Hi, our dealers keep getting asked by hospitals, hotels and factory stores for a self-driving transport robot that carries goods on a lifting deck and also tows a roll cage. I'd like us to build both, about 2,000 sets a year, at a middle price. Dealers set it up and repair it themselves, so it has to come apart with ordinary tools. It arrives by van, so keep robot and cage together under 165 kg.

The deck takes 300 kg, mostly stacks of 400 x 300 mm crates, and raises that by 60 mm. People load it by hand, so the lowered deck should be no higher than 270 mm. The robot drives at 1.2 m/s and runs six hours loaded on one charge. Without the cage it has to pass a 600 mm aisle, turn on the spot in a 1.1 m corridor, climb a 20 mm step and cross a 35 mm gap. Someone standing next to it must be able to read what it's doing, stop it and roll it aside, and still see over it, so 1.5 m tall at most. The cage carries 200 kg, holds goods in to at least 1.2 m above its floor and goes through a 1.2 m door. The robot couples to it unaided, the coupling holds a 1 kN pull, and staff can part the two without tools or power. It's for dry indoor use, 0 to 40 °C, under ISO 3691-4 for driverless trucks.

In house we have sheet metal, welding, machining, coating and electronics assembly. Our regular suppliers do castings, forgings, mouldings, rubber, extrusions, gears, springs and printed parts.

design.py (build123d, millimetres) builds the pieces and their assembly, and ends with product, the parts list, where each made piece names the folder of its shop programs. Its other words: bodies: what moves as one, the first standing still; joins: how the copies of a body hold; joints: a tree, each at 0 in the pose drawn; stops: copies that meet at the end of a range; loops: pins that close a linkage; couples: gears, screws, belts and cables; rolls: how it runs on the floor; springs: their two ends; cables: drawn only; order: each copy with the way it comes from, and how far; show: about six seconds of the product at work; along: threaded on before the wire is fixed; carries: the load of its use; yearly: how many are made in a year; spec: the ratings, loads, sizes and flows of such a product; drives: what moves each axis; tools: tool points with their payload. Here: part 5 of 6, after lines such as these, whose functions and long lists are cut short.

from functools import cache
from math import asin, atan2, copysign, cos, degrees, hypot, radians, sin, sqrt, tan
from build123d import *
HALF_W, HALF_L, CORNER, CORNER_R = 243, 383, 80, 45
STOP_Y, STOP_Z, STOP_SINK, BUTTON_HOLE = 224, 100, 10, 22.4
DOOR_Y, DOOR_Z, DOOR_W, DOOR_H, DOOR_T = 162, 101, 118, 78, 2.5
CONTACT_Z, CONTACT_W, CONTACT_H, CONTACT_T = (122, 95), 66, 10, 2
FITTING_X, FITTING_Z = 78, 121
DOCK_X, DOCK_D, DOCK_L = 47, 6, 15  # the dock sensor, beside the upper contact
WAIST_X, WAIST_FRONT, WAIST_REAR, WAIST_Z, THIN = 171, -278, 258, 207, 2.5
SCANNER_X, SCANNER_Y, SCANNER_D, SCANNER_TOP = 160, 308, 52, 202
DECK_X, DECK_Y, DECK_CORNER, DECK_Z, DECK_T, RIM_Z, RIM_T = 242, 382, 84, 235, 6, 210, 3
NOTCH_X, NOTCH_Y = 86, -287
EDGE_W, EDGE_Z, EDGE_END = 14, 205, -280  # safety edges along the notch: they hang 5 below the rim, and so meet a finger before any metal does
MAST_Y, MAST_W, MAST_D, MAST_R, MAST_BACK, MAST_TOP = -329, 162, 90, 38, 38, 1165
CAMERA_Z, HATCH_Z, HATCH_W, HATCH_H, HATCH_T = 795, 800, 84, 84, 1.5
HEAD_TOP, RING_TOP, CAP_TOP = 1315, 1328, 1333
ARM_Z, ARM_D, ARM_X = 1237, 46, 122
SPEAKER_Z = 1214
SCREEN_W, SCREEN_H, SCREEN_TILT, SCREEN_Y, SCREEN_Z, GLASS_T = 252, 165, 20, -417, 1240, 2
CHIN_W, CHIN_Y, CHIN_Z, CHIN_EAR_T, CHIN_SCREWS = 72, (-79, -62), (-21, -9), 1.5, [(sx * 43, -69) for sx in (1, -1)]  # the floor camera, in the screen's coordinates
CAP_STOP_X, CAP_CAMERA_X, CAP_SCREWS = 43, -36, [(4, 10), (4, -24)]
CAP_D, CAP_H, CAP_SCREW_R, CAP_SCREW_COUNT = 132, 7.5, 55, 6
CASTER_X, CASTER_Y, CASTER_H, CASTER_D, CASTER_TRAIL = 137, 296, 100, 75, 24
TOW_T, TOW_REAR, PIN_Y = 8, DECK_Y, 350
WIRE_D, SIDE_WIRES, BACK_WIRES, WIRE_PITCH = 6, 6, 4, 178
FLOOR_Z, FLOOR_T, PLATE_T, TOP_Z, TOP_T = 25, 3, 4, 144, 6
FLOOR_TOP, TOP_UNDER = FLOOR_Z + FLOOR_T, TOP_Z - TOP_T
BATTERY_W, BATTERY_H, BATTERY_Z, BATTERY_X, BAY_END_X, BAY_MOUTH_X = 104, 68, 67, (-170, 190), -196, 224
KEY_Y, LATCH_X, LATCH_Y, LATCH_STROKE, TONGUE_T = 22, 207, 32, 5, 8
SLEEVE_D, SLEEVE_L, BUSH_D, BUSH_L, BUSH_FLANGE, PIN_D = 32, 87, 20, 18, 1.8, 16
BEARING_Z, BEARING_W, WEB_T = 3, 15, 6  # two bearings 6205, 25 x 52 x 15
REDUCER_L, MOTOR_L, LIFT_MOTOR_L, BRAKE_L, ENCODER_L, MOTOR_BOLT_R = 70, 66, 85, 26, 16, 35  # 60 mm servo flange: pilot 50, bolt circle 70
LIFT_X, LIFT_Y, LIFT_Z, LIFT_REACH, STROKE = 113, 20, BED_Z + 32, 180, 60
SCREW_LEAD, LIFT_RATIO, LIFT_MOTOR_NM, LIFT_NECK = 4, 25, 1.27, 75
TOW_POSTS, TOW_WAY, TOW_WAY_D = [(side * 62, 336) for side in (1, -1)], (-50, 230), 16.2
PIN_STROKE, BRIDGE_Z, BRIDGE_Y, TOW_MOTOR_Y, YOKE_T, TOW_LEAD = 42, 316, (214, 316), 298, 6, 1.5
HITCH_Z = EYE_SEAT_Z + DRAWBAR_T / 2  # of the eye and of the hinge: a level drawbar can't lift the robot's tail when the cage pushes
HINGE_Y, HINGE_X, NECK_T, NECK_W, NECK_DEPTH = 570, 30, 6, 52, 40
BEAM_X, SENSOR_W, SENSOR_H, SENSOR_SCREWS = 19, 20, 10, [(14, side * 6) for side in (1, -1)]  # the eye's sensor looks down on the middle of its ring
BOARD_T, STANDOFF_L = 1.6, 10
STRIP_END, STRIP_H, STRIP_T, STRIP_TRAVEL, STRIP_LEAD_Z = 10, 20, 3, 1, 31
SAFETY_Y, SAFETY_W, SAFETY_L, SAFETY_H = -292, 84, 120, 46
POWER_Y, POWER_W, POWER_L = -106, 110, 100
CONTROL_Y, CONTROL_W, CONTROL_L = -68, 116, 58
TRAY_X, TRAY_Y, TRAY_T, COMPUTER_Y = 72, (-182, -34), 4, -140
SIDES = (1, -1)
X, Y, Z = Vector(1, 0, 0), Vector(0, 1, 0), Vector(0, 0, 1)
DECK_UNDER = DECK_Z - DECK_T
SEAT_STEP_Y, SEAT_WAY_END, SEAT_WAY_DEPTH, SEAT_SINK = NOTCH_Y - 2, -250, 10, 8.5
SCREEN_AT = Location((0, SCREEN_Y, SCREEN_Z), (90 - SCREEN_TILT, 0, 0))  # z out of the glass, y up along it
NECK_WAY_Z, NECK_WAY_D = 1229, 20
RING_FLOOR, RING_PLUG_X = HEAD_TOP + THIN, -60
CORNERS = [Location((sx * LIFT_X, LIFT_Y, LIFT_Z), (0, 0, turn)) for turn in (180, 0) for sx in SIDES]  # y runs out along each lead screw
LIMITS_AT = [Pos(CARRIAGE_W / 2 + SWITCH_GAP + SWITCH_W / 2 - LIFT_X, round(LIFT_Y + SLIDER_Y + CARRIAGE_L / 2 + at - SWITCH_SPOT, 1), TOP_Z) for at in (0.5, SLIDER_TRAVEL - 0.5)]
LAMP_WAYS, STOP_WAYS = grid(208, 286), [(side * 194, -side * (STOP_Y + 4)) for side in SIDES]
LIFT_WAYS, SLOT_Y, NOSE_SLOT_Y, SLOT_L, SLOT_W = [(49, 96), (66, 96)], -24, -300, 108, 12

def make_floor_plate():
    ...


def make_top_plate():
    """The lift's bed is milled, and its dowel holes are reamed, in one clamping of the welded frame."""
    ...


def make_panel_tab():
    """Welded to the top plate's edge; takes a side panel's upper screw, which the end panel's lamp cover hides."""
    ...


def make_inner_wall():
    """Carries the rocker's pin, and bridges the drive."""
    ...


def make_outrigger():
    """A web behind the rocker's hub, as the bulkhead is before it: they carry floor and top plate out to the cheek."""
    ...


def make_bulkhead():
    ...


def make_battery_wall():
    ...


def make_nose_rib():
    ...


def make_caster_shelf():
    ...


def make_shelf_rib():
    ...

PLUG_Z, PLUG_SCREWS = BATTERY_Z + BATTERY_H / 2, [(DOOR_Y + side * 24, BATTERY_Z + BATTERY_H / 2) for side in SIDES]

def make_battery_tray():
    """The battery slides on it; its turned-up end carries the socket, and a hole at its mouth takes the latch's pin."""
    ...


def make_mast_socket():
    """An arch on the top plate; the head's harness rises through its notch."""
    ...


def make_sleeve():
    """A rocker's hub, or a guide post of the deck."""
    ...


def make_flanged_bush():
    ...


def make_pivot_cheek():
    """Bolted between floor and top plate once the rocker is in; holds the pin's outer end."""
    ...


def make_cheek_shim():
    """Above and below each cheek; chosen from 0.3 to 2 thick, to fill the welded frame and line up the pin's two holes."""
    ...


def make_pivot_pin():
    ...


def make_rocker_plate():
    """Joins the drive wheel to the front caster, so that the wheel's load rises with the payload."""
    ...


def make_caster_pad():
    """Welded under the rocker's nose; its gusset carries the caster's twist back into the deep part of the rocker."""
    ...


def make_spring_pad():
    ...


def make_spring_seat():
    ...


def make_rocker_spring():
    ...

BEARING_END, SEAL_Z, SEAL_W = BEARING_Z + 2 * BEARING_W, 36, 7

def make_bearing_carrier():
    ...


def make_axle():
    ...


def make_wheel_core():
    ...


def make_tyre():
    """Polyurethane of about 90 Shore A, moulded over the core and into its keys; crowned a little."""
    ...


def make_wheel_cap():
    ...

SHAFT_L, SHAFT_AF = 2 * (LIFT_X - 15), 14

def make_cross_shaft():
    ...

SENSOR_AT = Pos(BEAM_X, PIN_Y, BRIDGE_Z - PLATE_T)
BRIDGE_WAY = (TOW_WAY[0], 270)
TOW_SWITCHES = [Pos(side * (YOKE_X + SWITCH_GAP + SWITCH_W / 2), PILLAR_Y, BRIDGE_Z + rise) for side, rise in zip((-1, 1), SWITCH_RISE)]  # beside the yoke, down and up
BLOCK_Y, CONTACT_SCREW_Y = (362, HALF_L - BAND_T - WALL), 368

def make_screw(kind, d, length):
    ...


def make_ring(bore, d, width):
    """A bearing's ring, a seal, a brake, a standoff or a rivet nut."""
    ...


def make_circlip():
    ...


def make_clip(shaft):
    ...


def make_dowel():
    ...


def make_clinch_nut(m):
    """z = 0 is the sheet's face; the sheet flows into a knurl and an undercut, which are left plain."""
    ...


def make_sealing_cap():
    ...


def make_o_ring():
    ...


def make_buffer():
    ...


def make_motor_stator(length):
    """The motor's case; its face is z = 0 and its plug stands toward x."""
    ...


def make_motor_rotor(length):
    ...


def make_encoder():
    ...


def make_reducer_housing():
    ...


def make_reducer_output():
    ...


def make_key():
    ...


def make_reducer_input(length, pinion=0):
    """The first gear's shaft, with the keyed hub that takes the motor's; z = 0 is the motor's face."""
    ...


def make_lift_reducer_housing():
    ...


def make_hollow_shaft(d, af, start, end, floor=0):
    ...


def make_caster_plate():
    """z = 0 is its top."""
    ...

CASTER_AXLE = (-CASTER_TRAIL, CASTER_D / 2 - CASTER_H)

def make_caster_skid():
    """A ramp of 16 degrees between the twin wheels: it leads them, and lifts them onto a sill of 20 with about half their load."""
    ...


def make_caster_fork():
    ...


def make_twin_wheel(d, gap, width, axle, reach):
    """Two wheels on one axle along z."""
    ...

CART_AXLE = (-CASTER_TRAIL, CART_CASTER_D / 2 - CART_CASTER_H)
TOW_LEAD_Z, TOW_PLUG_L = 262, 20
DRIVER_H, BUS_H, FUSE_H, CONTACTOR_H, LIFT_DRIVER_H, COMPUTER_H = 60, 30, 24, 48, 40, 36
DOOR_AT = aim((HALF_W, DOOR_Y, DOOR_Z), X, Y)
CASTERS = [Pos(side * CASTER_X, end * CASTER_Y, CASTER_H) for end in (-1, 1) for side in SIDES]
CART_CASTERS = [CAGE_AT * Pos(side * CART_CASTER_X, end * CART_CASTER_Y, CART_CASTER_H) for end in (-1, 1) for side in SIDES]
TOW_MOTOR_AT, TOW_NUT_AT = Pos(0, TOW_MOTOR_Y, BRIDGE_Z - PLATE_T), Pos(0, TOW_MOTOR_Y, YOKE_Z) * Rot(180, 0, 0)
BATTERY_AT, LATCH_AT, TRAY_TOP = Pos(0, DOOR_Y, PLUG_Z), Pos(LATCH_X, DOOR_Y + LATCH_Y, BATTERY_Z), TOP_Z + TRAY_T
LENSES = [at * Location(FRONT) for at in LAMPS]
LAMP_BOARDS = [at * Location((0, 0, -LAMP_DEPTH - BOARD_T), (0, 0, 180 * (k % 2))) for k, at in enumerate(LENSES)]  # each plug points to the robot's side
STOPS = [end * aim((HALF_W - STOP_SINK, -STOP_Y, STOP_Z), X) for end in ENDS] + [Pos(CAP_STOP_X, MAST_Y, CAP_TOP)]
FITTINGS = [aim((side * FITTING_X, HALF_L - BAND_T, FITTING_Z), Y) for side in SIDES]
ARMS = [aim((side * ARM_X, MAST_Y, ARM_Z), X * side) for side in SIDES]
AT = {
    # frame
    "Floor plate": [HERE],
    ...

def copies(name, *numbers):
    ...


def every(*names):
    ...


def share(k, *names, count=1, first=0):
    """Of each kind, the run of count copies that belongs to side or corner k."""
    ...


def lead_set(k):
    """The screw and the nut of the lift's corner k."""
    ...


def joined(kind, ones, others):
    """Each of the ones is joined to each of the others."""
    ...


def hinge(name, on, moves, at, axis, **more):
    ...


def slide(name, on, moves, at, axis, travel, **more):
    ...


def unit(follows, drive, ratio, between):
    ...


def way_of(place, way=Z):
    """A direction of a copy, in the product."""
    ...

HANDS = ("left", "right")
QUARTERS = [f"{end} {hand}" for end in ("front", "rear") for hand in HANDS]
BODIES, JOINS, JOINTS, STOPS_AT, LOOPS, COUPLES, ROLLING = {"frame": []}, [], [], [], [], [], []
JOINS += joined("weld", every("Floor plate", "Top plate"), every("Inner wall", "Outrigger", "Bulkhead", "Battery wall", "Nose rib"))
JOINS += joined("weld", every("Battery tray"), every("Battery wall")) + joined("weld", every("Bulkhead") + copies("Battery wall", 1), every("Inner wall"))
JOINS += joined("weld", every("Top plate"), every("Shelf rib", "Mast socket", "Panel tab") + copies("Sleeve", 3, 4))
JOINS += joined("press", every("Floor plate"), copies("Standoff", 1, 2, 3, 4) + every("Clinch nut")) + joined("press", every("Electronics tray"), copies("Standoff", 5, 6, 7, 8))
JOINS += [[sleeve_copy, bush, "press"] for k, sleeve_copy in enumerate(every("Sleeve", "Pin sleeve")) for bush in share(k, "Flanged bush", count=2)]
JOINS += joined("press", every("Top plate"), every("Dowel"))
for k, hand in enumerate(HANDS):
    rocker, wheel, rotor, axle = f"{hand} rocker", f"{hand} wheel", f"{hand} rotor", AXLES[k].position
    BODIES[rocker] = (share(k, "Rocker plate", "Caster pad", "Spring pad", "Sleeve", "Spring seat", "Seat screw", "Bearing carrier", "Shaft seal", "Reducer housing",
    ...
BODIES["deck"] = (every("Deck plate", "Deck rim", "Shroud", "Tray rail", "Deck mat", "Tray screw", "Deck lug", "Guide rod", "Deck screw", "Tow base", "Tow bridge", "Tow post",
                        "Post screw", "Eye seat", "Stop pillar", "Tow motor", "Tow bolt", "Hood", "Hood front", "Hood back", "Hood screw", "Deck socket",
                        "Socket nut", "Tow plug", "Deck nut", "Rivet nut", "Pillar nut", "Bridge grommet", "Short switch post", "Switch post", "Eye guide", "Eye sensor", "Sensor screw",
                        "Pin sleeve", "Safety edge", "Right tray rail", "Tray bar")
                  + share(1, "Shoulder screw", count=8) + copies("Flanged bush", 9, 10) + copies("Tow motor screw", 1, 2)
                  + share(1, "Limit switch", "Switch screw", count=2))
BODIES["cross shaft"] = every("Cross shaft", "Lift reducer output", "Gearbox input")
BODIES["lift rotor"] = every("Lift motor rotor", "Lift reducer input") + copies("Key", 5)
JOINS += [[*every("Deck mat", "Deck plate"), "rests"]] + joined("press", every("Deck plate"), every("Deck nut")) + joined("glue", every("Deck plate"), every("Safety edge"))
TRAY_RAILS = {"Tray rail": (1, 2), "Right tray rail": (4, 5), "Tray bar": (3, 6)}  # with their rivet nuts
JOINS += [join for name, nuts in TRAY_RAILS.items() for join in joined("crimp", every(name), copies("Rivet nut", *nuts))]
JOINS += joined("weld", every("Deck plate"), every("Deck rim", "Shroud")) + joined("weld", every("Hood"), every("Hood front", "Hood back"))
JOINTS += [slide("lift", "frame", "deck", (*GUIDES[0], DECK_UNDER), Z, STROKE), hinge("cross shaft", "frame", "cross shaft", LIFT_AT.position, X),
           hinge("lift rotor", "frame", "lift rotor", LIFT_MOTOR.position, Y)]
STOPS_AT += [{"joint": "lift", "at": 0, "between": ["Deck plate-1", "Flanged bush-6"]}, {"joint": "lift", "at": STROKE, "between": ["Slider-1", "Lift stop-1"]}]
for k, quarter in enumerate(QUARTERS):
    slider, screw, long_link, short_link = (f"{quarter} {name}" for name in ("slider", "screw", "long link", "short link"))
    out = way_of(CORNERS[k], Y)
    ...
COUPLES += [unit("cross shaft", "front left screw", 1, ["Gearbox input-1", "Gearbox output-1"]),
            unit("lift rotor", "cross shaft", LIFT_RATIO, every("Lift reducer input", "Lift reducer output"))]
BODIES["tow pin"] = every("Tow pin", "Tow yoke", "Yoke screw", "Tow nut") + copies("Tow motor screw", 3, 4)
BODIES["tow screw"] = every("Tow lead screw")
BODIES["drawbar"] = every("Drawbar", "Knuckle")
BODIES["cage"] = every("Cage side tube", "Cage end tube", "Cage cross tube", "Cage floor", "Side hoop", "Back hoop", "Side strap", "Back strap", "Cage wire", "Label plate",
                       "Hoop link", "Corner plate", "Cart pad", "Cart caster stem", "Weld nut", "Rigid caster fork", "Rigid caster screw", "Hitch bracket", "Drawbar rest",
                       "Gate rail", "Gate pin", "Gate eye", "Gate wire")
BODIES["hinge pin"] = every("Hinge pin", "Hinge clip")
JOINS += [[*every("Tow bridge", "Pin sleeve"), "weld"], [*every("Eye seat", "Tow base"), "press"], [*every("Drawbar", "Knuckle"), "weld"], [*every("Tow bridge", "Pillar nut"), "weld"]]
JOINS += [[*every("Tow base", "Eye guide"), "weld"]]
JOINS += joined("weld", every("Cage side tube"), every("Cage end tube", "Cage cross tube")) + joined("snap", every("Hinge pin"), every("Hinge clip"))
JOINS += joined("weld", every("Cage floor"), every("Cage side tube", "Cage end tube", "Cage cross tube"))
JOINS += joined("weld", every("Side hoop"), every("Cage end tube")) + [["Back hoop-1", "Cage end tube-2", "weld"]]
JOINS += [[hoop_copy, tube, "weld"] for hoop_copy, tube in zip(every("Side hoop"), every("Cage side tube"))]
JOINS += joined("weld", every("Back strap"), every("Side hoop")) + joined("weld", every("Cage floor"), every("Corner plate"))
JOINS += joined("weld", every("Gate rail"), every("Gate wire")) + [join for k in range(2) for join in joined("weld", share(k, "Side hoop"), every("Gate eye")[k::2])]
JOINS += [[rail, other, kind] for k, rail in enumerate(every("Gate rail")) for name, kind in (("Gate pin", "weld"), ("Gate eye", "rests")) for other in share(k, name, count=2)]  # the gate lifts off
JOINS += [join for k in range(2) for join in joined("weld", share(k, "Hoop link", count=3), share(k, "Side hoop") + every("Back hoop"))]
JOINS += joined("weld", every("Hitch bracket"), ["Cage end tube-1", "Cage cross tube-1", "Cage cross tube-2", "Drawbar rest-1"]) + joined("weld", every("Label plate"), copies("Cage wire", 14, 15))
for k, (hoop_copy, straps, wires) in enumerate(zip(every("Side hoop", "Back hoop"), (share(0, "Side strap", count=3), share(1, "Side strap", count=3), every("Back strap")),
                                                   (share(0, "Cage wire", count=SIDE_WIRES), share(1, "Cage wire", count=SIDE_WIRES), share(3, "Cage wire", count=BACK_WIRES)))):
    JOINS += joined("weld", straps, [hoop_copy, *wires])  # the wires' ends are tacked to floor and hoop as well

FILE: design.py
# The eye can also slide 33 mm up its pin, for a sill under the cage's front casters; the hitch is a ball on the seat
JOINTS += [slide("tow pin", "deck", "tow pin", (0, PIN_Y, BRIDGE_Z), Z, PIN_STROKE), hinge("tow screw", "deck", "tow screw", TOW_MOTOR_AT.position, Z),
           {"name": "hitch", "type": "ball", "on": "deck", "moves": "drawbar", "at": (0, PIN_Y, HITCH_Z), "axis": Z, "slack": True, "holds_by": "load"},
           hinge("drawbar hinge", "drawbar", "cage", (0, HINGE_Y, HITCH_Z), X, slack=True, holds_by="load"),
           hinge("hinge pin", "cage", "hinge pin", (0, HINGE_Y, HITCH_Z), X, holds_by="load")]
STOPS_AT += [{"joint": "tow pin", "at": 0, "between": ["Tow yoke-1", "Flanged bush-10"]}, {"joint": "tow pin", "at": PIN_STROKE, "between": every("Tow yoke", "Stop pillar")}]
COUPLES.append(unit("tow screw", "tow pin", -360 / TOW_LEAD, every("Tow lead screw", "Tow nut")))

SWIVELS = [(k, "Caster", f"{HANDS[k]} rocker" if k < 2 else "frame", CASTERS[k], CASTER_AXLE) for k in range(4)] + [(k, "Cart caster", "cage", CART_CASTERS[k], CART_AXLE) for k in range(2)]
for k, kind, on, place, axle in SWIVELS:
    fork, wheel = f"{QUARTERS[k]} {kind.lower()} fork", f"{QUARTERS[k]} {kind.lower()} wheel"
    BODIES[fork], BODIES[wheel] = share(k, f"{kind} fork") + share(k, "Caster skid") * (kind == "Caster"), share(k, f"{kind} wheel")
    JOINTS += [hinge(fork, on, fork, place.position, Z), hinge(wheel, fork, wheel, (place * Pos(0, *axle)).position, X)]
    ROLLING.append([wheel, *BODIES[wheel]])
for k, hand in enumerate(HANDS):
    wheel = f"rear {hand} cart caster wheel"
    BODIES[wheel] = share(k, "Rigid caster wheel")
    JOINTS.append(hinge(wheel, "cage", wheel, AT["Rigid caster wheel"][k].position, X))
    ROLLING.append([wheel, *BODIES[wheel]])
    JOINS.append([*share(k, "Cart pad", "Weld nut"), "weld"])
for k in range(4):
    JOINS += joined("weld", share(k, "Cart pad"), copies("Cage side tube", k % 2 + 1) + copies("Cage end tube", k // 2 + 1))

# covers and battery
JOINS += joined("glue", every("Front panel"), every("Front fascia") + copies("Lamp cover", 1, 2)) + joined("glue", every("Rear panel"), every("Rear fascia") + copies("Lamp cover", 3, 4))
JOINS += [[*share(k, "Lamp lens", "Lamp cover"), "glue"] for k in range(4)] + [[*share(k, "Bumper switch", "Bumper"), "glue"] for k in range(2)]
JOINS += joined("glue", every("Screen housing"), every("Display", "Antenna")) + joined("press", every("Handlebar"), every("Grip")) + joined("weld", every("Head spine"), every("Bar spacer"))
JOINS += [[*every("Speaker", "Head back"), "glue"], [*every("Navigation camera", "Top cap"), "glue"], [*every("Dock sensor", "Rear panel"), "glue"]]
DOOR_AWAY = 450
BODIES.update({"door": every("Battery door", "Lock body", "Lock nut"), "lock": every("Lock plug", "Lock cam", "Cam screw"), "battery": every("Battery", "Latch body"), "battery latch": every("Latch pin")})
JOINTS += [hinge("lock", "door", "lock", DOOR_AT.position, X, range=[0, 90], holds_by=every("Lock plug", "Lock body")),
           slide("door", "frame", "door", DOOR_AT.position, X, DOOR_AWAY, comes_out=True, after={"lock": 90}),
           slide("battery", "frame", "battery", BATTERY_AT.position, X, HALF_W - BATTERY_X[0], comes_out=True, after={"door": DOOR_AWAY, "battery latch": LATCH_STROKE}),
           slide("battery latch", "battery", "battery latch", LATCH_AT.position, Z, LATCH_STROKE, holds_by=every("Latch pin", "Latch body"))]
STOPS_AT += [{"joint": "battery latch", "at": at, "between": every("Latch pin", "Latch body")} for at in (0, LATCH_STROKE)]


# ---------------------------------------------------------------- order of assembly

def put(what, way=None, travel=0):
    return [{"put": what, "from": way, "travel": travel} if way is not None else {"put": what}]


def put_by(what, *path):
    return [{"put": what, "path": path}]


def fit(what, travel, way=Z):
    """Copies that come along an axis of their own, as a screw does: one step for each direction."""
    steps = {}
    for copy in what:
        name, _, k = copy.rpartition("-")
        steps.setdefault(tuple(round(v, 3) + 0 for v in way_of(AT[name][int(k) - 1], way)), []).append(copy)
    return [step for direction, alike in steps.items() for step in put(alike, direction, travel)]


def group(name, *steps):
    return [{"group": name, "steps": [step for run in steps for step in run]}]


def rocker_steps(k):
    out, hand = X * SIDES[k], HANDS[k]
    near, far = share(k, "Hub bearing outer", "Hub bearing inner", count=2)[0::2], share(k, "Hub bearing outer", "Hub bearing inner", count=2)[1::2]
    return [
        *group(f"{hand} hub", put(share(k, "Bearing carrier")), put(far, -out, 40), put(near, -out, 25), put(share(k, "Shaft seal"), out, 15),
               put(share(k, "Axle"), out, 55), put(share(k, "Axle plug"), out, 10), put(share(k, "Circlip"), -out, 10)),
        *group(f"{hand} reducer", put(share(k, "Reducer housing", "Reducer output", "Reducer input")), put(share(k, "Key"), Z, 50)),
        *group(f"{hand} tyre", put(share(k, "Wheel core")), put(share(k, "Tyre"), out, 45)),
        *group(f"{hand} motor", put(share(k, "Wheel motor stator", "Wheel motor rotor", "Wheel brake", "Wheel encoder")), put(share(k, "Key", first=2), Z, 50)),
        *group(f"{hand} rocker", put(share(k, "Rocker plate")), put(share(k, "Sleeve"), out, 90), put(share(k, "Caster pad"), -Z, 90), put(share(k, "Spring pad"), -out, 60),
               fit(share(k, "Flanged bush", count=2), 25), put(share(k, "Spring seat"), Z, 50), fit(share(k, "Seat screw"), 60),
               put([f"@{hand} hub"], out, 30), put([f"@{hand} reducer"], -out, 110), fit(share(k, "Carrier screw", count=4), 90), put(share(k, "Motor seal"), -out, 10),
               put([f"@{hand} motor"], -out, 35), fit(share(k, "Motor screw", count=4), 120),
               put([f"@{hand} tyre"], out, 50), fit(share(k, "Hub screw", count=4), 20), put(share(k, "Wheel cap"), out, 15), fit(share(k, "Cap screw", count=CAP_SCREW_COUNT), 15),
               put(share(k, "Caster plate", "Caster fork", "Caster skid", "Caster wheel"), -Z, 110), fit(share(k, "Caster screw", count=4), 110),
               put(share(k, "Rocker spring"), Z, 65), put(share(k, "Spring seat", first=2), Z, 20)),
        *put([f"@{hand} rocker"], out, 260), *fit(share(k, "Seat screw", first=2), 90),
        *put(share(k, "Pivot cheek"), out, 60), *put(share(k, "Cheek shim", count=2), out, 40), *fit(share(k, "Cheek screw", "Cheek foot screw", count=2), 90),
        *put(share(k, "Pivot pin"), out, 160), *put_by(share(k, "Clip"), Z * 30, -out * 80, Y * 70, Z * 140), *put_by(share(k, "Clip", first=2), Z * 30, out * 60)]


def corner_steps(k):
    out, across, name = way_of(CORNERS[k], Y), way_of(CORNERS[k], X), f"{QUARTERS[k]} linkage"
    links, bushes = share(k, "Short link", count=2), share(k, "Link bush", count=2, first=24)
    return [
        *group(f"{name} block", put(share(k, "Pivot block")), put(share(k, "Thrust bearing outer", "Thrust bearing inner"), out, 20), put(share(k, "Lift stop"), -out, 30),
               put(share(k, "Bearing retainer"), out, 10), fit(share(k, "Retainer screw", count=2), 20)),
        *[step for i, side in enumerate(SIDES) for step in group(f"{name} arm {i + 1}", put([links[i]]), put([bushes[i]], -across * side, 10))],
        *group(f"{name} links", put(share(k, "Long link")), fit(share(k, "Link bush", count=4), 12), fit(share(k, "Link bush", count=2, first=16), 12),
               put(share(k, "Link pin"), across, 80), put([f"@{name} arm 1"], across, 12), put([f"@{name} arm 2"], -across, 12)),
        *group(name, put(lead_set(k)), put(share(k, "Slider"), out, 175), fit(share(k, "Nut screw", count=2), 50), put(share(k, "Trim shim"), out, 30),
               put([f"@{name} block"], out, 110), put(share(k, "Bearing nut"), out, 15), put([f"@{name} links"], Z, 50), put(share(k, "Deck lug"), Z, 30),
               fit(share(k, "Shoulder screw", count=2) + share(k, "Shoulder screw", count=2, first=8) + share(k, "Shoulder screw", count=2, first=16), 25)),
        *put_by([f"@{name}"], out * 22, Z * 100), *fit(share(k, "Slider screw", count=4) + share(k, "Block screw", count=2), 90)]


def end_steps(k, *fittings):
    """An end panel is finished on the bench, and goes on in one piece."""
    end, out, lamps = ("Front", "Rear")[k], -Y * SIDES[k], (2 * k, 2 * k + 1)
    steps = [step for i in lamps for step in group(f"lamp {i + 1}", put(share(i, "Lamp cover")), fit(share(i, "Lamp lens"), 30, -Z), fit(share(i, "Lamp board"), 30, -Z), fit(share(i, "Lamp screw", count=2), 30))]
    steps += group(f"{end} end", put(every(f"{end} panel")), *fittings, put(share(k, "Panel bracket", count=2), -out, 90), fit(share(k, "Panel screw", count=2), 20),
                   *[put([f"@lamp {i + 1}"], way_of(LENSES[i]), 60) for i in lamps], fit(every(f"{end} fascia"), 20))
    return steps + put([f"@{end} end"], out, 100)


def cage_steps():
    steps = [put(["Cage end tube-1"]), put(["Cage side tube-1"], X, 40), put(every("Cage cross tube"), Z, 40), put(["Cage side tube-2"], -X, 40), put(["Cage end tube-2"], Y, 40),
             put(every("Cart pad"), -Z, 20), put_by(every("Hitch bracket"), Vector(0, -20, -20)), put(every("Drawbar rest"), -Y, 40), put(every("Weld nut"), Z, 40), put(every("Cage floor"), Z, 20),
             put(every("Corner plate"), Z, 20), put(every("Side hoop", "Back hoop"), Z, 50), put(every("Hoop link"), Y, 20), put(every("Gate eye"), -Y, 40)]
    steps += [put(share(k, "Cage wire", count=SIDE_WIRES), X * side, 40) for k, side in enumerate(SIDES)] + [put(share(3, "Cage wire", count=BACK_WIRES), Y, 40)]
    steps += [put(share(k, "Side strap", count=3), X * side, 20) for k, side in enumerate(SIDES)] + [put(every("Back strap"), Y, 20), put(every("Label plate"), -Y, 1200)]
    steps += [put(share(k, "Cart caster stem", "Cart caster fork", "Cart caster wheel"), -Z, 60) + put(share(k, "Rigid caster fork", "Rigid caster wheel"), -Z, 60) for k in range(2)]
    steps += [fit(every("Rigid caster screw"), 100)]
    return [*group("drawbar", put(every("Drawbar")), put(every("Knuckle"), Y, 20)),
            *group("gate", put(["Gate rail-1"]), put(every("Gate wire"), Y, 20), put(copies("Gate rail", 2, 3, 4), -Y, 20), put(every("Gate pin"), Z, 45)),
            *group("cage", *steps, put(["@drawbar"], Z, 40), put(every("Hinge pin"), -X, 90), put(every("Hinge clip"), -Z, 35), put(["@gate"], Z, 140))]


ORDER = [
    # welded frame
    *put(every("Floor plate")), *fit(every("Clinch nut"), 15), *put(every("Inner wall"), Z, 30), *put(every("Bulkhead") + ["Battery wall-1"], Z, 120), *put(every("Battery tray"), Z, 90), *put(["Battery wall-2"], Z, 120),
    *put(every("Nose rib", "Outrigger"), Z, 120), *put(every("Caster shelf"), Z, 50), *put(every("Shelf rib"), Z, 50), *put(every("Top plate"), Z, 30),
    *put(every("Mast socket") + copies("Sleeve", 3, 4), Z, 90), *fit(every("Panel tab"), 20), *put(copies("Flanged bush", 6, 8) + every("Grommet", "Edge trim"), Z, 25),
    *put(copies("Flanged bush", 5, 7), -Z, 140), *put(every("Floor plug"), -Z, 10),
    *[step for k, side in enumerate(SIDES) for step in put_by(share(k, "Rubber stop", count=2), -Z * 30, X * side * 80)],
    # supply and drivers
    *put(copies("Standoff", 1, 2, 3, 4), -Z, 15), *put(every("Bus block"), X, 290), *put(["Wheel driver-1"], X, 180), *put(["Wheel driver-2"], -X, 180),
    *put_by(["Contactor-1"] + every("Main fuse"), Z * 24, Y * 170), *put_by(copies("Contactor", 2, 3), Z * 24, Y * 110), *put_by(every("Safety controller"), Z * 24, -Y * 170),
    *put(every("Earth strap"), -Z, 10), *fit(every("Floor screw"), 40),
    *put(every("Battery socket"), X, 440), *fit(every("Socket screw"), 60),
    # running gear
    *rocker_steps(0), *rocker_steps(1),
    *[step for k in (2, 3) for step in put(share(k, "Caster plate", "Caster fork", "Caster skid", "Caster wheel"), -Z, 110) + fit(share(k, "Caster screw", count=4), 110)],
    # boards
    *put(every("Power board"), Z, 200), *fit(copies("Board screw", 1, 2, 3, 4), 200),
    *group("tray", put(every("Electronics tray")), put(copies("Standoff", 5, 6, 7, 8), -Z, 15), put(every("Control board", "Computer"), Z, 40),
           fit(copies("Board screw", 5, 6, 7, 8) + copies("Lid screw", 5, 6), 50)),
    *put(["@tray"], Z, 100), *fit(copies("Lid screw", 1, 2, 3, 4), 100),
    # lift
    *group("lift motor", put(every("Lift motor stator", "Lift motor rotor", "Lift brake", "Lift encoder")), put(["Key-5"], Z, 50)),
    *group("lift drive", put(every("Lift reducer housing", "Lift reducer output", "Lift reducer input")), put(["Motor seal-3"], Y, 10),
           put(["@lift motor"], Y, 35), fit(share(2, "Motor screw", count=4), 140), put(every("Cross shaft"), X, 160),
           *[put(share(k, "Gearbox housing", "Gearbox input") + copies("Gearbox output", k + 1, k + 3), X * side, 50) for k, side in enumerate(SIDES)]),
    *put(every("Dowel"), Z, 15), *put(["@lift drive"], Z, 100), *fit(every("Gearbox screw"), 100), *put(every("Guide rail") + copies("Limit switch", 1, 2), Z, 100), *fit(every("Rail screw") + copies("Switch screw", 1, 2), 100),
    *[step for k in range(4) for step in put_by(share(k, "Carriage"), way_of(CORNERS[k], Y) * 105, Z * 100) + corner_steps(k)],
    *put(every("Lift driver", "Laser scanner", "Depth camera"), Z, 100), *fit(copies("Lid screw", 7, 8, 9, 10) + every("Scanner screw"), 100),
    *put(every("Top cover"), Z, 100), *fit(every("Cover sleeve"), 30), *fit(every("Cover screw"), 100), *put_by(every("Foot cover"), -Y * 4, Z * 80), *fit(every("Foot cover screw"), 120),
    # battery and skirt
    *put(every("Battery"), X, 420), *put_by(every("Latch body", "Latch pin"), Z * 14, X * 60),
    *group("door", put(every("Battery door")), put(every("Lock body", "Lock plug"), X, 15), put(every("Lock nut"), -X, 15)),
    *group("left panel", put(every("Left panel")), put(["Stop button-1"], X, 45), put(["Panel nut-1"], -X, 40), put(["@door"], X, 15), put(every("Lock cam"), -X, 25), fit(every("Cam screw"), 25)),
    *group("right panel", put(every("Right panel")), put(["Stop button-2"], -X, 45), put(["Panel nut-2"], X, 40)),
    *put(["@left panel"], X, 60), *put(["@right panel"], -X, 60), *fit(share(1, "Panel screw", count=4), 20),
    *end_steps(1, put(every("Contact block"), -Y, 90), put(every("Charge contact"), Y, 30), fit(every("Contact screw"), 15),
               put(every("Brake release", "Main switch", "Dock sensor"), Y, 40), put(copies("Panel nut", 4, 5), -Y, 90)),
    *end_steps(0), *fit(every("Bracket screw"), 100), *fit(every("Skirt screw"), 20),
    *[step for k, side in enumerate(SIDES) for step in group(f"bumper {k + 1}", put(share(k, "Bumper")), put(share(k, "Bumper switch"), -Z, 15)) + put([f"@bumper {k + 1}"], -Y * side, 210)],
    *fit(every("Bumper screw"), 20),
    # mast and head
    *group("cap", put(every("Top cap")), put(["Stop button-3"] + every("Navigation camera"), Z, 40), fit(["Panel nut-3"], 40, -Z)),
    *group("spine", put(every("Head spine")), fit(every("Bar spacer"), 20), put(every("Light ring"), Z, 20), put(every("Ring board"), Z, 20), put(["@cap"], Z, 50), fit(every("Ring screw"), 260)),
    *group("back shell", put(every("Head back")), put(every("Speaker"), -Y, 50)),
    *group("screen", put(every("Head front")), fit(every("Go button", "Reset button"), 40), fit(copies("Panel nut", 6, 7), 35, -Z),
           put(every("Screen housing"), -Y, 20), put(every("Screen spacer"), Y, 60), fit(every("Screen screw"), 80), fit(every("Antenna", "Floor camera"), 30),
           fit(every("Camera screw"), 30), fit(every("Display"), 20)),
    *group("mast", put(every("Mast seat")), put(every("Mast"), Z, 20), fit(every("Mast bolt"), 40), fit(every("Mast camera"), 30), put(["@spine"], Z, 100), fit(every("Spine screw"), 20),
           put(every("Handlebar"), X, 320), fit(every("Handlebar screw"), 60), fit(every("Grip"), 135), put(["@screen"], -Y, 90), fit(every("Spacer screw"), 20),
           put(["@back shell"], Y, 60), fit(every("Head screw"), 20), put(every("Mast cover"), Y, 20), fit(every("Mast cover screw"), 20)),
    *put(["@mast"], Z, 30), *fit(every("Seat bolt"), 1150),
    # deck
    *[step for name, nuts in TRAY_RAILS.items() for step in group(name.lower(), put(every(name)), put(copies("Rivet nut", *nuts), -Z, 15))],
    *group("deck", put(every("Deck plate")), put(every("Deck rim", "Shroud"), -Z, 80), put(every("Deck nut", "Deck socket", "Safety edge"), -Z, 80), put(every("Socket nut"), Z, 20),
           *[put([f"@{name.lower()}"], Z, 20) for name in TRAY_RAILS], fit(every("Tray screw"), 90),
           put(every("Guide rod"), -Z, 80), fit(copies("Deck screw", 9, 10), 40)),
    *put_by(["@deck"], Z * 170, Y * 800), *fit(share(0, "Deck screw", count=8), 60), *put_by(every("Deck mat"), Z * 30, Y * 700),
    # tow unit and cage
    *group("bridge", put(every("Tow bridge")), put(every("Pillar nut"), -Z, 80), put(every("Pin sleeve"), Z, 25), fit(copies("Flanged bush", 9, 10), 25),
           put(every("Bridge grommet", "Short switch post", "Switch post"), Z, 25), put(copies("Limit switch", 3, 4), Z, 25), put(every("Eye sensor"), -Z, 30),
           put(every("Tow motor", "Tow lead screw"), -Z, 90), fit(copies("Tow motor screw", 1, 2) + copies("Switch screw", 3, 4) + every("Sensor screw"), 90)),
    *group("latch", put(every("Tow base")), put(every("Eye guide"), Z, 20), put(every("Eye seat", "Tow post"), Z, 70),
           put(["@bridge"], Z, 80), fit(every("Post screw"), 150)),
    *put(["@latch"], Z, 40), *fit(every("Tow bolt"), 160), *put_by(every("Tow plug"), Z * 15, -Y * 60, Z * 60), *cage_steps(), *put(["@cage"], Y, 120),
    *group("yoke", put(every("Tow yoke")), put(every("Tow pin"), -Z, 20), put(every("Tow nut"), -Z, 20), fit(every("Yoke screw") + copies("Tow motor screw", 3, 4), 30)),
    *put(["@yoke"], Z, 160), *fit(every("Stop pillar"), 100),
    *group("hood", put(every("Hood")), put(every("Hood front"), -Y, 20), put(every("Hood back"), Y, 30)), *put(["@hood"], Z, 170), *fit(every("Hood screw"), 20),
]


# ---------------------------------------------------------------- cables

BEND = 3.4  # radius of a cable's bends, in diameters
PLUG_H = 8  # from a board to the back of a plug


def laid(body, d, points):
    """The points and directions of a cable that is tied down along a line of straights, its corners rounded."""
    points = [Vector(p) for p in points]
    ways = [(b - a).normalized() for a, b in zip(points, points[1:])]
    through = [(points[0], ways[0])]
    for corner, u, v in zip(points[1:], ways, ways[1:]):
        half = radians(u.get_angle(v)) / 2
        reach, rise = BEND * d * tan(half), BEND * d * (1 / cos(half) - 1)
        through += [(corner - u * reach, u), (corner + (v - u).normalized() * rise, (u + v).normalized()), (corner + v * reach, v)]
    return [[body, point, way] for point, way in through + [(points[-1], ways[-1])]]

def cable(d, colour, *points, body="frame"):
    return {"d": d, "finish": f"{colour} rubber", "through": laid(body, d, points)}


def hanging(d, colour, body, points, other, more):
    """A cable that hangs free between its run on one body and its run on another."""
    return {"d": d, "finish": f"{colour} rubber", "through": laid(body, d, points) + laid(other, d, more)}


def at_place(place, *point):
    return (place * Pos(*point)).position


CONTROL_TOP, POWER_TOP, DRIVER_TOP = TOP_Z + STANDOFF_L + BOARD_T + PLUG_H, FLOOR_Z + STANDOFF_L + BOARD_T + PLUG_H, FLOOR_TOP + DRIVER_H
REAR_ROW, SIDE_ROW, SIDE_PLUGS = 18, 49, (5, -9)  # the control board's plugs: a row along its rear edge, and two at each side
FEED_PLUG, USB_PLUG, POWER_ROW, POWER_PLUGS, SAFETY_PLUG = (-4, 4), (-14, -22), 40, (0, -22, 22), (-26, -40)
LAMP_PLUG, DISPLAY_Y = (14, 12), -406
ROW_Y, LANE_Z, CROSS_Z, OVER_Z = CONTROL_Y + REAR_ROW, TOP_Z + 5, TOP_Z + 13, 220
TOW_LOOP_Z, EDGE_LOOP_Z = 174, OVER_Z - STROKE / 2  # the deck's end of each slack loop, half the lift's stroke under the frame's end
SAFETY_TOP, SAFETY_ROW, WINDOW_Z = FLOOR_TOP + SAFETY_H, SAFETY_Y + SAFETY_L / 2 - 12, 100


def from_control(x, z):
    """From a plug of the rear row down through the top plate's slot, to the level z."""
    return [(x, ROW_Y, CONTROL_TOP), (x, ROW_Y, CONTROL_TOP + 14), (x, SLOT_Y, CONTROL_TOP + 14), (x, SLOT_Y, z)]


def from_safety(x, z):
    """From the safety controller's rear row through the bulkhead's window, and up to the level z."""
    return [(x, SAFETY_ROW, SAFETY_TOP), (x, SAFETY_ROW, WINDOW_Z), (x, -200, WINDOW_Z), (x, -150, z)]


def from_nose(x, dy=0):
    """From the safety controller's front row up through the slot in the top plate's nose."""
    return [(x, NOSE_SLOT_Y + dy, SAFETY_TOP), (x, NOSE_SLOT_Y + dy, CROSS_Z)]


def to_rear(source, x, lane_x, lane_z):
    """From the control board or the safety controller on over the wheel motors, and down to a lane under the battery."""
    top, y = {53: (131, 50), 48: (125, 46.5), 43: (128, 43)}[lane_z]
    under_slot = [(x, SLOT_Y + 6, top), (lane_x, 24, top)] if source is from_safety else []
    return [*source(x, top), *under_slot, (lane_x, y, top), (lane_x, y, lane_z)]


def to_lane(side, k, y, x):
    """From a side plug out between the lift's rail and block, to the lane along the robot's side."""
    plug = CONTROL_Y + SIDE_PLUGS[k]
    return [(side * SIDE_ROW, plug, CONTROL_TOP), (side * SIDE_ROW, plug, CONTROL_TOP + 16), (side * (71 - 9 * k), plug - 15, CONTROL_TOP + 9),
            (side * (71 - 9 * k), y, LANE_Z + 2), (side * x, y, LANE_Z)]


def outer_lane(side):
    """From the nose round the shroud's corner, and along the robot's side outside the lamps' lane."""
    return [(side * 126, -284, CROSS_Z), (side * 182, -228, CROSS_Z), (side * 182, -200, CROSS_Z), (side * 182, -150, LANE_Z), (side * 182, 170, LANE_Z), (side * 182, 210, CROSS_Z)]


def to_lamp(k):
    """Down through the top plate to lamp k's plug."""
    plug, lead = (at_place(LAMP_BOARDS[k], LAMP_PLUG[0] + x, LAMP_PLUG[1], -2.5) for x in (6, 20))
    x, y = min(LAMP_WAYS, key=lambda way: hypot(way[0] - plug.X, way[1] - plug.Y))
    return [(x, y, LANE_Z + 7), (x, y, plug.Z), lead, plug]


def to_stop(k):
    (x, y), end = STOP_WAYS[k], at_place(STOPS[k], 0, 0, -30)
    return [(x - SIDES[k] * 2, y, CROSS_Z), (x - SIDES[k] * 2, y, STOP_Z), (end.X, y, STOP_Z)]


def from_edge(side, z):
    """From a safety edge's rear end, between the shroud and the mast's seat."""
    return [(side * (NOTCH_X + 4), EDGE_END, z), (side * 65, -274, z), (side * 65, -189, z)]


def up_the_mast(x, z):
    """From under the mast's socket along the seat's channel, and up the mast to the level z."""
    return [(x, SEAT_WAY_END, 153), (x, SEAT_WAY_END, RIM_Z + 5.5), (x, MAST_Y, RIM_Z + 5.5), (x, MAST_Y, z)]


def from_display(turn):
    """From the display's board through the neck, beside the display's own cable."""
    x, z = 6.5 * cos(radians(turn)), NECK_WAY_Z + 6.5 * sin(radians(turn))
    return [(x, DISPLAY_Y + (z - NECK_WAY_Z) * tan(radians(SCREEN_TILT)), z), (x, -362, z)]


BAY_X, PC_FRONT, PC_Z, FRONT_Y = BAY_END_X + FLOOR_T, COMPUTER_Y - 38, 153, MAST_Y - 23
CABLES = [
    # supply
    cable(5, "red", (BAY_X, DOOR_Y + 7, PLUG_Z), (-216, DOOR_Y + 7, PLUG_Z), (-216, DOOR_Y + 7, 39), (-34, DOOR_Y + 7, 39), (-34, 238, 39)),
    cable(5, "black", (BAY_X, DOOR_Y - 7, PLUG_Z), (-216, DOOR_Y - 7, PLUG_Z), (-216, DOOR_Y - 7, 39), (-28, DOOR_Y - 7, 39), (-28, 90, 39)),
    cable(5, "red", (-28, 256, FLOOR_TOP + FUSE_H), (-28, 256, 104), (14, 318, 104), (14, 318, FLOOR_TOP + CONTACTOR_H)),
    cable(5, "red", (30, 318, FLOOR_TOP + CONTACTOR_H), (30, 318, 100), (30, 256, 100), (30, 256, FLOOR_TOP + CONTACTOR_H)),
    cable(5, "red", (20, 231, 46), (20, 90, 46)),
    cable(3, "red", (-19, 238, 46), (-19, 90, 46)),
    cable(4, "red", (CONTACT_W / 2 + 2, BLOCK_Y[0] + 1, CONTACT_Z[0]), (CONTACT_W / 2 + 2, 345, CONTACT_Z[0]), (-16, 330, CONTACT_Z[0]), (-16, 330, FLOOR_TOP + CONTACTOR_H)),
    cable(4, "red", (-30, 324, FLOOR_TOP + CONTACTOR_H), (-30, 324, 92), (-28, 286, 92), (-28, 286, FLOOR_TOP + FUSE_H)),
    cable(4, "black", (-CONTACT_W / 2 - 2, BLOCK_Y[0] + 1, CONTACT_Z[1]), (-CONTACT_W / 2 - 2, 345, CONTACT_Z[1]), (-1, 345, CONTACT_Z[1]), (-1, 345, 46), (-1, 90, 46)),
    cable(5, "red", (24, 80, FLOOR_TOP + BUS_H), (24, 80, 84), (*LIFT_WAYS[0], 118), (*LIFT_WAYS[0], 170), (LIFT_WAYS[0][0], 122, 170)),
    cable(5, "black", (31, 86, FLOOR_TOP + BUS_H), (31, 86, 72), (*LIFT_WAYS[1], 104), (*LIFT_WAYS[1], 170), (60, 122, 170)),
    cable(5, "grey", (0, 75, FLOOR_TOP + BUS_H), (0, 75, 114), (0, POWER_Y + POWER_ROW, 114), (0, POWER_Y + POWER_ROW, POWER_TOP)),
    cable(4, "grey", (POWER_PLUGS[1], POWER_Y + POWER_ROW, POWER_TOP), (POWER_PLUGS[1], POWER_Y + POWER_ROW, 124), (FEED_PLUG[0], SLOT_Y, 124), (FEED_PLUG[0], SLOT_Y, 184),
          (FEED_PLUG[0], CONTROL_Y + FEED_PLUG[1], 184), (FEED_PLUG[0], CONTROL_Y + FEED_PLUG[1], CONTROL_TOP)),
    cable(4, "grey", (POWER_PLUGS[2], POWER_Y + POWER_ROW, POWER_TOP), (POWER_PLUGS[2], POWER_Y + POWER_ROW, 124), (4, SLOT_Y, 124), (4, SLOT_Y, 200), (4, -108, 200), (4, -108, TRAY_TOP + COMPUTER_H)),
    cable(3, "black", (USB_PLUG[0], CONTROL_Y + USB_PLUG[1], CONTROL_TOP), (USB_PLUG[0], CONTROL_Y + USB_PLUG[1], 176), (USB_PLUG[0], COMPUTER_Y + 38, 176)),
    cable(4, "grey", *from_safety(SAFETY_PLUG[0], WINDOW_Z)[:2], (SAFETY_PLUG[0], POWER_Y + SAFETY_PLUG[1], WINDOW_Z), (SAFETY_PLUG[0], POWER_Y + SAFETY_PLUG[1], POWER_TOP)),
    # from the control board to the rear bay: battery, charge contactor, main switch and dock sensor
    cable(3, "blue", *to_rear(from_control, -32, -45, 48), (-45, DOOR_Y, 48), (-208, DOOR_Y, 48), (-208, DOOR_Y, PLUG_Z), (BAY_X, DOOR_Y, PLUG_Z)),
    cable(3, "grey", *to_rear(from_control, -25, -39, 53), (-39, 221, 53), (-39, 237, 57), (-39, 290, 57), (-36, 315.3, 57)),
    cable(3, "grey", *to_rear(from_control, -39, -45, 53), (-45, 230, 53), (-47, 300, 60), (-47, 338, 70), (-FITTING_X, 338, 70), (-FITTING_X, 338, FITTING_Z), at_place(FITTINGS[1], 0, 0, -30)),
    cable(3, "grey", *to_rear(from_control, 39, 42, 48), (42, 200, 48), (52, 260, 48), (52, 345, 48), (DOCK_X, 345, CONTACT_Z[0]), (DOCK_X, HALF_L - DOCK_L, CONTACT_Z[0])),
    cable(2.5, "red", at_place(FITTINGS[1], 0, 0, -30) - X * 5, (-FITTING_X - 5, 340, FITTING_Z), (-150, 334, 128), (-186, 300, 128), (-200, 240, 128), (-208, 190, 128),
          (-208, DOOR_Y + 3.5, 128), (-208, DOOR_Y + 3.5, PLUG_Z + 4.5), (BAY_X, DOOR_Y + 3.5, PLUG_Z + 4.5)),
    # from the safety controller: control board, both drive contactors, brake release, bumpers, lift driver, stop buttons and scanners
    cable(3.5, "blue", *from_safety(25, 131), *reversed(from_control(25, 131))),
    cable(3, "yellow", *to_rear(from_safety, 13, 39, 53), (39, 120, 53), (36, 160, 53), (34, 210, 46), (34, 231, 46)),
    cable(3, "yellow", *to_rear(from_safety, 21, 45, 43), (45, 230, 43), (52.5, 270, 40), (52.5, 306, 40), (42, 306, 40)),
    cable(3.5, "yellow", *to_rear(from_safety, 17, 45, 53), (45, 230, 53), (47, 300, 60), (47, 332, 70), (FITTING_X, 338, 70), (FITTING_X, 338, FITTING_Z), at_place(FITTINGS[0], 0, 0, -30)),
    cable(3, "yellow", *to_rear(from_safety, 9, 39, 43), (39, 112, 43), (30, 140, 38), (-1, 200, 38), (-1, 230, 38), (-1, 260, STRIP_LEAD_Z), (-1, 348, STRIP_LEAD_Z), (0, 362, STRIP_LEAD_Z), (0, HALF_L, STRIP_LEAD_Z)),
    cable(3, "yellow", (0, SAFETY_Y - SAFETY_L / 2, STRIP_LEAD_Z), (0, -HALF_L, STRIP_LEAD_Z)),
    cable(3, "yellow", *from_safety(30, 118), (32, SLOT_Y, 118), (32, SLOT_Y, OVER_Z), (29, 100, OVER_Z), (58, 150, OVER_Z), (58, 150, TOP_Z + LIFT_DRIVER_H)),
    cable(3, "yellow", *from_nose(20, -2), (136, -292, CROSS_Z), *to_stop(0)),
    cable(3, "yellow", *from_nose(-12, 2), *outer_lane(-1)[:-1], (-182, 196, CROSS_Z), *to_stop(1)),
    cable(3.5, "yellow", *from_nose(32, 2), *outer_lane(1), (182, 262, CROSS_Z), (SCANNER_X + 15, SCANNER_Y - 26, CROSS_Z)),
    cable(3.5, "yellow", from_nose(-34)[0], (-34, NOSE_SLOT_Y, LANE_Z - 1), (28.9 - SCANNER_X, NOSE_SLOT_Y, LANE_Z - 1)),
    # lift
    *[cable(4.2, "orange", (50, y, TOP_Z + LIFT_DRIVER_H), (50, y, 210), (8, y, 210)) for y in (124.5, 129.5, 134.5)],
    cable(3, "grey", (50, 192, TOP_Z + LIFT_DRIVER_H), (50, 192, LIFT_Z + 22), (17.3, 192, LIFT_Z + 22)),
    cable(3.5, "green", (50, 208, TOP_Z + LIFT_DRIVER_H), (50, 208, 201), (24, 214, 201), (6, 214, 201)),
    cable(3, "blue", (18, ROW_Y, CONTROL_TOP), (18, ROW_Y, OVER_Z), (24, 100, OVER_Z), (50, 168, OVER_Z), (50, 168, TOP_Z + LIFT_DRIVER_H)),
    *[cable(3, "grey", (x, ROW_Y, CONTROL_TOP), (x, ROW_Y, z), (-71, 30, z), (-71, at.position.Y + 8, z), (-71, at.position.Y + 8, TOP_Z + 8)) for at, x, z in zip(LIMITS_AT, (-18, -11), (OVER_Z - 7, OVER_Z))],
    # tow latch
    hanging(4, "black", "frame", [(11, ROW_Y, CONTROL_TOP), (11, ROW_Y, OVER_Z), (-12, 20, OVER_Z), (-22, 85, OVER_Z), (-40, 112, OVER_Z), (-40, 112, TOW_LOOP_Z + STROKE / 2)],
            "deck", [(*TOW_WAY, TOW_LOOP_Z), (*TOW_WAY, DECK_UNDER - 11)]),
    cable(4, "black", (TOW_WAY[0], TOW_WAY[1] + TOW_PLUG_L, TOW_LEAD_Z), (TOW_WAY[0], TOW_MOTOR_Y, TOW_LEAD_Z), (-17, TOW_MOTOR_Y, TOW_LEAD_Z), body="deck"),
    cable(2.5, "grey", at_place(SENSOR_AT, 13, -SENSOR_W / 2, -6), (BEAM_X + 13, TOW_MOTOR_Y, BRIDGE_Z - 10), (BEAM_X + 13, TOW_MOTOR_Y, 274), (17, TOW_MOTOR_Y, 274), body="deck"),
    *[cable(2.5, "grey", (-17, TOW_MOTOR_Y, z), (-34, TOW_MOTOR_Y, z), (BRIDGE_WAY[0], BRIDGE_WAY[1] + aside, z), (BRIDGE_WAY[0], BRIDGE_WAY[1] + aside, at.position.Z + 4),
            at_place(at, 0, back, 4), at_place(at, 0, -8, 4), body="deck")
      for at, z, aside, back in zip(TOW_SWITCHES, (280, 274), (1.6, -1.6), (-28, -52))],
    # safety edges, one behind the other
    cable(2.5, "yellow", *from_edge(1, 223), *reversed(from_edge(-1, 223)), body="deck"),
    hanging(2.5, "yellow", "deck", from_edge(-1, 217) + [(-62, -176, EDGE_LOOP_Z), (-50, -176, EDGE_LOOP_Z)],
            "frame", [(-40, -80, OVER_Z), (-60, -80, OVER_Z), (-18, SLOT_Y, 200), (-18, SLOT_Y, 131), *reversed(from_safety(-18, 131))]),
    # lamps, scanners and camera
    cable(3, "grey", *to_lane(1, 0, -110, 176), (176, 250, LANE_Z), *to_lamp(3)),
    cable(3, "grey", *to_lane(1, 1, -121, 170), (170, -280, LANE_Z), *to_lamp(0)),
    cable(3, "grey", *to_lane(-1, 0, -110, 170), (-170, 250, LANE_Z), *to_lamp(2)),
    cable(3, "grey", *to_lane(-1, 1, -121, 174), (-174, -240, LANE_Z), *to_lamp(1)),
    cable(4, "green", (49, -120, 157), (154, -120, 157), (154, -30, LANE_Z - 1), (154, 250, LANE_Z - 1), (SCANNER_X, SCANNER_Y - 30, LANE_Z)),
    cable(4, "green", (-40, PC_FRONT, PC_Z), (-40, -SCANNER_Y, PC_Z), (30 - SCANNER_X, -SCANNER_Y, PC_Z)),
    cable(4, "black", (-26, PC_FRONT, PC_Z), (-26, -340, PC_Z)),
    # mast and head
    cable(6, "black", (0, PC_FRONT, PC_Z), *up_the_mast(0, 980), (0, FRONT_Y, 1060), (0, FRONT_Y, NECK_WAY_Z), (0, DISPLAY_Y, NECK_WAY_Z)),
    cable(3, "black", (-8, PC_FRONT, PC_Z), *up_the_mast(-8, CAMERA_Z), (-2, MAST_Y - MAST_D / 2 + 20, CAMERA_Z)),
    cable(4, "yellow", *from_nose(8), (8, SEAT_WAY_END, CROSS_Z), *up_the_mast(8, 960)[1:], (CAP_STOP_X, FRONT_Y, 1060), (CAP_STOP_X, FRONT_Y, 1245), (CAP_STOP_X, MAST_Y, 1280), at_place(STOPS[2], 0, 0, -30)),
    cable(2.5, "grey", *from_display(0), (16, -340, ARM_Z - 6), (70, MAST_Y, ARM_Z), at_place(ARMS[0], 0, 0, -30)),
    cable(3.5, "yellow", at_place(STOPS[2], 0, 7, -30), (CAP_STOP_X, -316, 1274), (-46, -316, 1274), (-52, -316, ARM_Z), at_place(ARMS[1], 0, 0, -30)),
    cable(2.5, "grey", *from_display(-50), (8, -345, SPEAKER_Z), (6, -322, SPEAKER_Z), (6, MAST_Y + MAST_BACK - THIN - 13, SPEAKER_Z)),
    cable(3, "black", *from_display(70), (0, -345, 1268), (CAP_CAMERA_X, MAST_Y, 1285), (CAP_CAMERA_X, MAST_Y, CAP_TOP - 26)),
    cable(3, "grey", *from_display(125), (-14, -344, 1238), (RING_PLUG_X, MAST_Y, 1256), (RING_PLUG_X, MAST_Y, RING_FLOOR - PLUG_H)),
    cable(3, "black", at_place(SCREEN_AT, 0, CHIN_Y[1], -12), at_place(SCREEN_AT, 0, -46, -12)),
    *[cable(1.2, "black", at_place(SCREEN_AT, side * 50, 0, -11), at_place(SCREEN_AT, side * 70, 0, -11), at_place(SCREEN_AT, side * 96, 0, THIN - 15.6)) for side in SIDES],
]
for k, side in enumerate(SIDES):
    CABLES += [*[cable(5, colour, (side * 35, y, 35), (side * 70, y, 35)) for colour, y in (("red", 69), ("black", 81))],
               cable(3.5, "blue", *from_control(side * 46, 127), (side * 80, 66, 127), (side * 80, 66, DRIVER_TOP)),
               cable(4, "yellow", *from_safety(side * 35, 112), (side * 54, -70, 127), (side * 54, SLOT_Y, 127), (side * 90, 66, 127), (side * 90, 66, DRIVER_TOP)),
               *[hanging(3.6, "orange", f"{HANDS[k]} rocker", [(side * (82 - 6 * i), 8, 104), (side * (82 - 6 * i), 14, 104)], "frame", [(side * 140, 54, 70 + 6 * i), (side * 140, 57, 70 + 6 * i)]) for i in range(3)],
               hanging(3, "grey", f"{HANDS[k]} rocker", [(side * 31, 17, 92), (side * 31, 22, 92)], "frame", [(side * 86, 54, 70), (side * 86, 57, 70)]),
               hanging(3.5, "green", f"{HANDS[k]} rocker", [(side * 10, 6, 95), (side * 10, 18, 95)], "frame", [(side * 78, 54, 80), (side * 78, 57, 80)])]

if __name__ == "__main__":
    assembly = Compound(children=[
        *[at * make_floor_plate() for at in AT["Floor plate"]],  # Floor plate
        *[at * make_top_plate() for at in AT["Top plate"]],  # Top plate
        *[at * make_inner_wall() for at in AT["Inner wall"]],  # Inner wall
        *[at * make_outrigger() for at in AT["Outrigger"]],  # Outrigger
        *[at * make_bulkhead() for at in AT["Bulkhead"]],  # Bulkhead
        *[at * make_battery_wall() for at in AT["Battery wall"]],  # Battery wall
        *[at * make_battery_tray() for at in AT["Battery tray"]],  # Battery tray
        *[at * make_nose_rib() for at in AT["Nose rib"]],  # Nose rib
        *[at * make_caster_shelf() for at in AT["Caster shelf"]],  # Caster shelf
        *[at * make_shelf_rib() for at in AT["Shelf rib"]],  # Shelf rib
        *[at * make_panel_tab() for at in AT["Panel tab"]],  # Panel tab
        *[at * make_clinch_nut(4) for at in AT["Clinch nut"]],  # Clinch nut
        *[at * make_mast_socket() for at in AT["Mast socket"]],  # Mast socket
        *[at * make_sleeve() for at in AT["Sleeve"]],  # Sleeve
        *[at * make_flanged_bush() for at in AT["Flanged bush"]],  # Flanged bush
        *[at * make_pivot_cheek() for at in AT["Pivot cheek"]],  # Pivot cheek
        *[at * make_cheek_shim() for at in AT["Cheek shim"]],  # Cheek shim
        *[at * make_screw("ISO7380", 6, 16) for at in AT["Cheek screw"]],  # Cheek screw
        *[at * make_screw("ISO7380", 6, 10) for at in AT["Cheek foot screw"]],  # Cheek foot screw
        *[at * make_pivot_pin() for at in AT["Pivot pin"]],  # Pivot pin
        *[at * make_clip(PIN_D) for at in AT["Clip"]],  # Clip
        *[at * make_buffer() for at in AT["Rubber stop"]],  # Rubber stop
        *[at * make_rocker_plate() for at in AT["Rocker plate"]],  # Rocker plate
        *[at * make_caster_pad() for at in AT["Caster pad"]],  # Caster pad
        *[at * make_spring_pad() for at in AT["Spring pad"]],  # Spring pad
        *[at * make_spring_seat() for at in AT["Spring seat"]],  # Spring seat
        *[at * make_screw("ISO7380", 5, 12) for at in AT["Seat screw"]],  # Seat screw
        *[at * make_rocker_spring() for at in AT["Rocker spring"]],  # Rocker spring
        *[at * make_bearing_carrier() for at in AT["Bearing carrier"]],  # Bearing carrier
        *[at * make_ring(33.7, 52, BEARING_W) for at in AT["Hub bearing outer"]],  # Hub bearing outer
        *[at * make_ring(25, 33.6, BEARING_W) for at in AT["Hub bearing inner"]],  # Hub bearing inner
        *[at * make_ring(30, 47, SEAL_W) for at in AT["Shaft seal"]],  # Shaft seal
        *[at * make_axle() for at in AT["Axle"]],  # Axle
        *[at * make_sealing_cap() for at in AT["Axle plug"]],  # Axle plug
        *[at * make_circlip() for at in AT["Circlip"]],  # Circlip
        *[at * make_reducer_housing() for at in AT["Reducer housing"]],  # Reducer housing
        *[at * make_reducer_output() for at in AT["Reducer output"]],  # Reducer output
        *[at * make_reducer_input(REDUCER_L - 38.2, 10) for at in AT["Reducer input"]],  # Reducer input
        *[at * make_key() for at in AT["Key"]],  # Key
        *[at * make_screw("ISO4762", 6, 25) for at in AT["Carrier screw"]],  # Carrier screw
        *[at * make_o_ring() for at in AT["Motor seal"]],  # Motor seal
        *[at * make_motor_stator(MOTOR_L) for at in AT["Wheel motor stator"]],  # Wheel motor stator
        *[at * make_motor_rotor(MOTOR_L) for at in AT["Wheel motor rotor"]],  # Wheel motor rotor
        *[at * make_ring(8.5, 56, BRAKE_L) for at in AT["Wheel brake"]],  # Wheel brake
        *[at * make_encoder() for at in AT["Wheel encoder"]],  # Wheel encoder
        *[at * make_screw("ISO4762", 4, 16) for at in AT["Motor screw"]],  # Motor screw
        *[at * make_wheel_core() for at in AT["Wheel core"]],  # Wheel core
        *[at * make_tyre() for at in AT["Tyre"]],  # Tyre
        *[at * make_screw("ISO7380", 6, 12) for at in AT["Hub screw"]],  # Hub screw
        *[at * make_wheel_cap() for at in AT["Wheel cap"]],  # Wheel cap
        *[at * make_screw("ISO7380", 3, 8) for at in AT["Cap screw"]],  # Cap screw
        *[at * make_caster_plate() for at in AT["Caster plate"]],  # Caster plate
        *[at * make_caster_fork() for at in AT["Caster fork"]],  # Caster fork
        *[at * make_caster_skid() for at in AT["Caster skid"]],  # Caster skid
        *[at * make_twin_wheel(CASTER_D, 12.4, 22, 12, 29) for at in AT["Caster wheel"]],  # Caster wheel
        *[at * make_screw("ISO7380", 8, 12) for at in AT["Caster screw"]],  # Caster screw
        *[at * make_dowel() for at in AT["Dowel"]],  # Dowel
        *[at * make_lift_reducer_housing() for at in AT["Lift reducer housing"]],  # Lift reducer housing
        *[at * make_hollow_shaft(30, SHAFT_AF, -32, 32) for at in AT["Lift reducer output"]],  # Lift reducer output
        *[at * make_reducer_input(LIFT_NECK - 15.2) for at in AT["Lift reducer input"]],  # Lift reducer input
        *[at * make_motor_stator(LIFT_MOTOR_L) for at in AT["Lift motor stator"]],  # Lift motor stator
        *[at * make_motor_rotor(LIFT_MOTOR_L) for at in AT["Lift motor rotor"]],  # Lift motor rotor
        *[at * make_ring(8.5, 56, BRAKE_L) for at in AT["Lift brake"]],  # Lift brake
        *[at * make_encoder() for at in AT["Lift encoder"]],  # Lift encoder
        *[at * make_cross_shaft() for at in AT["Cross shaft"]],  # Cross shaft
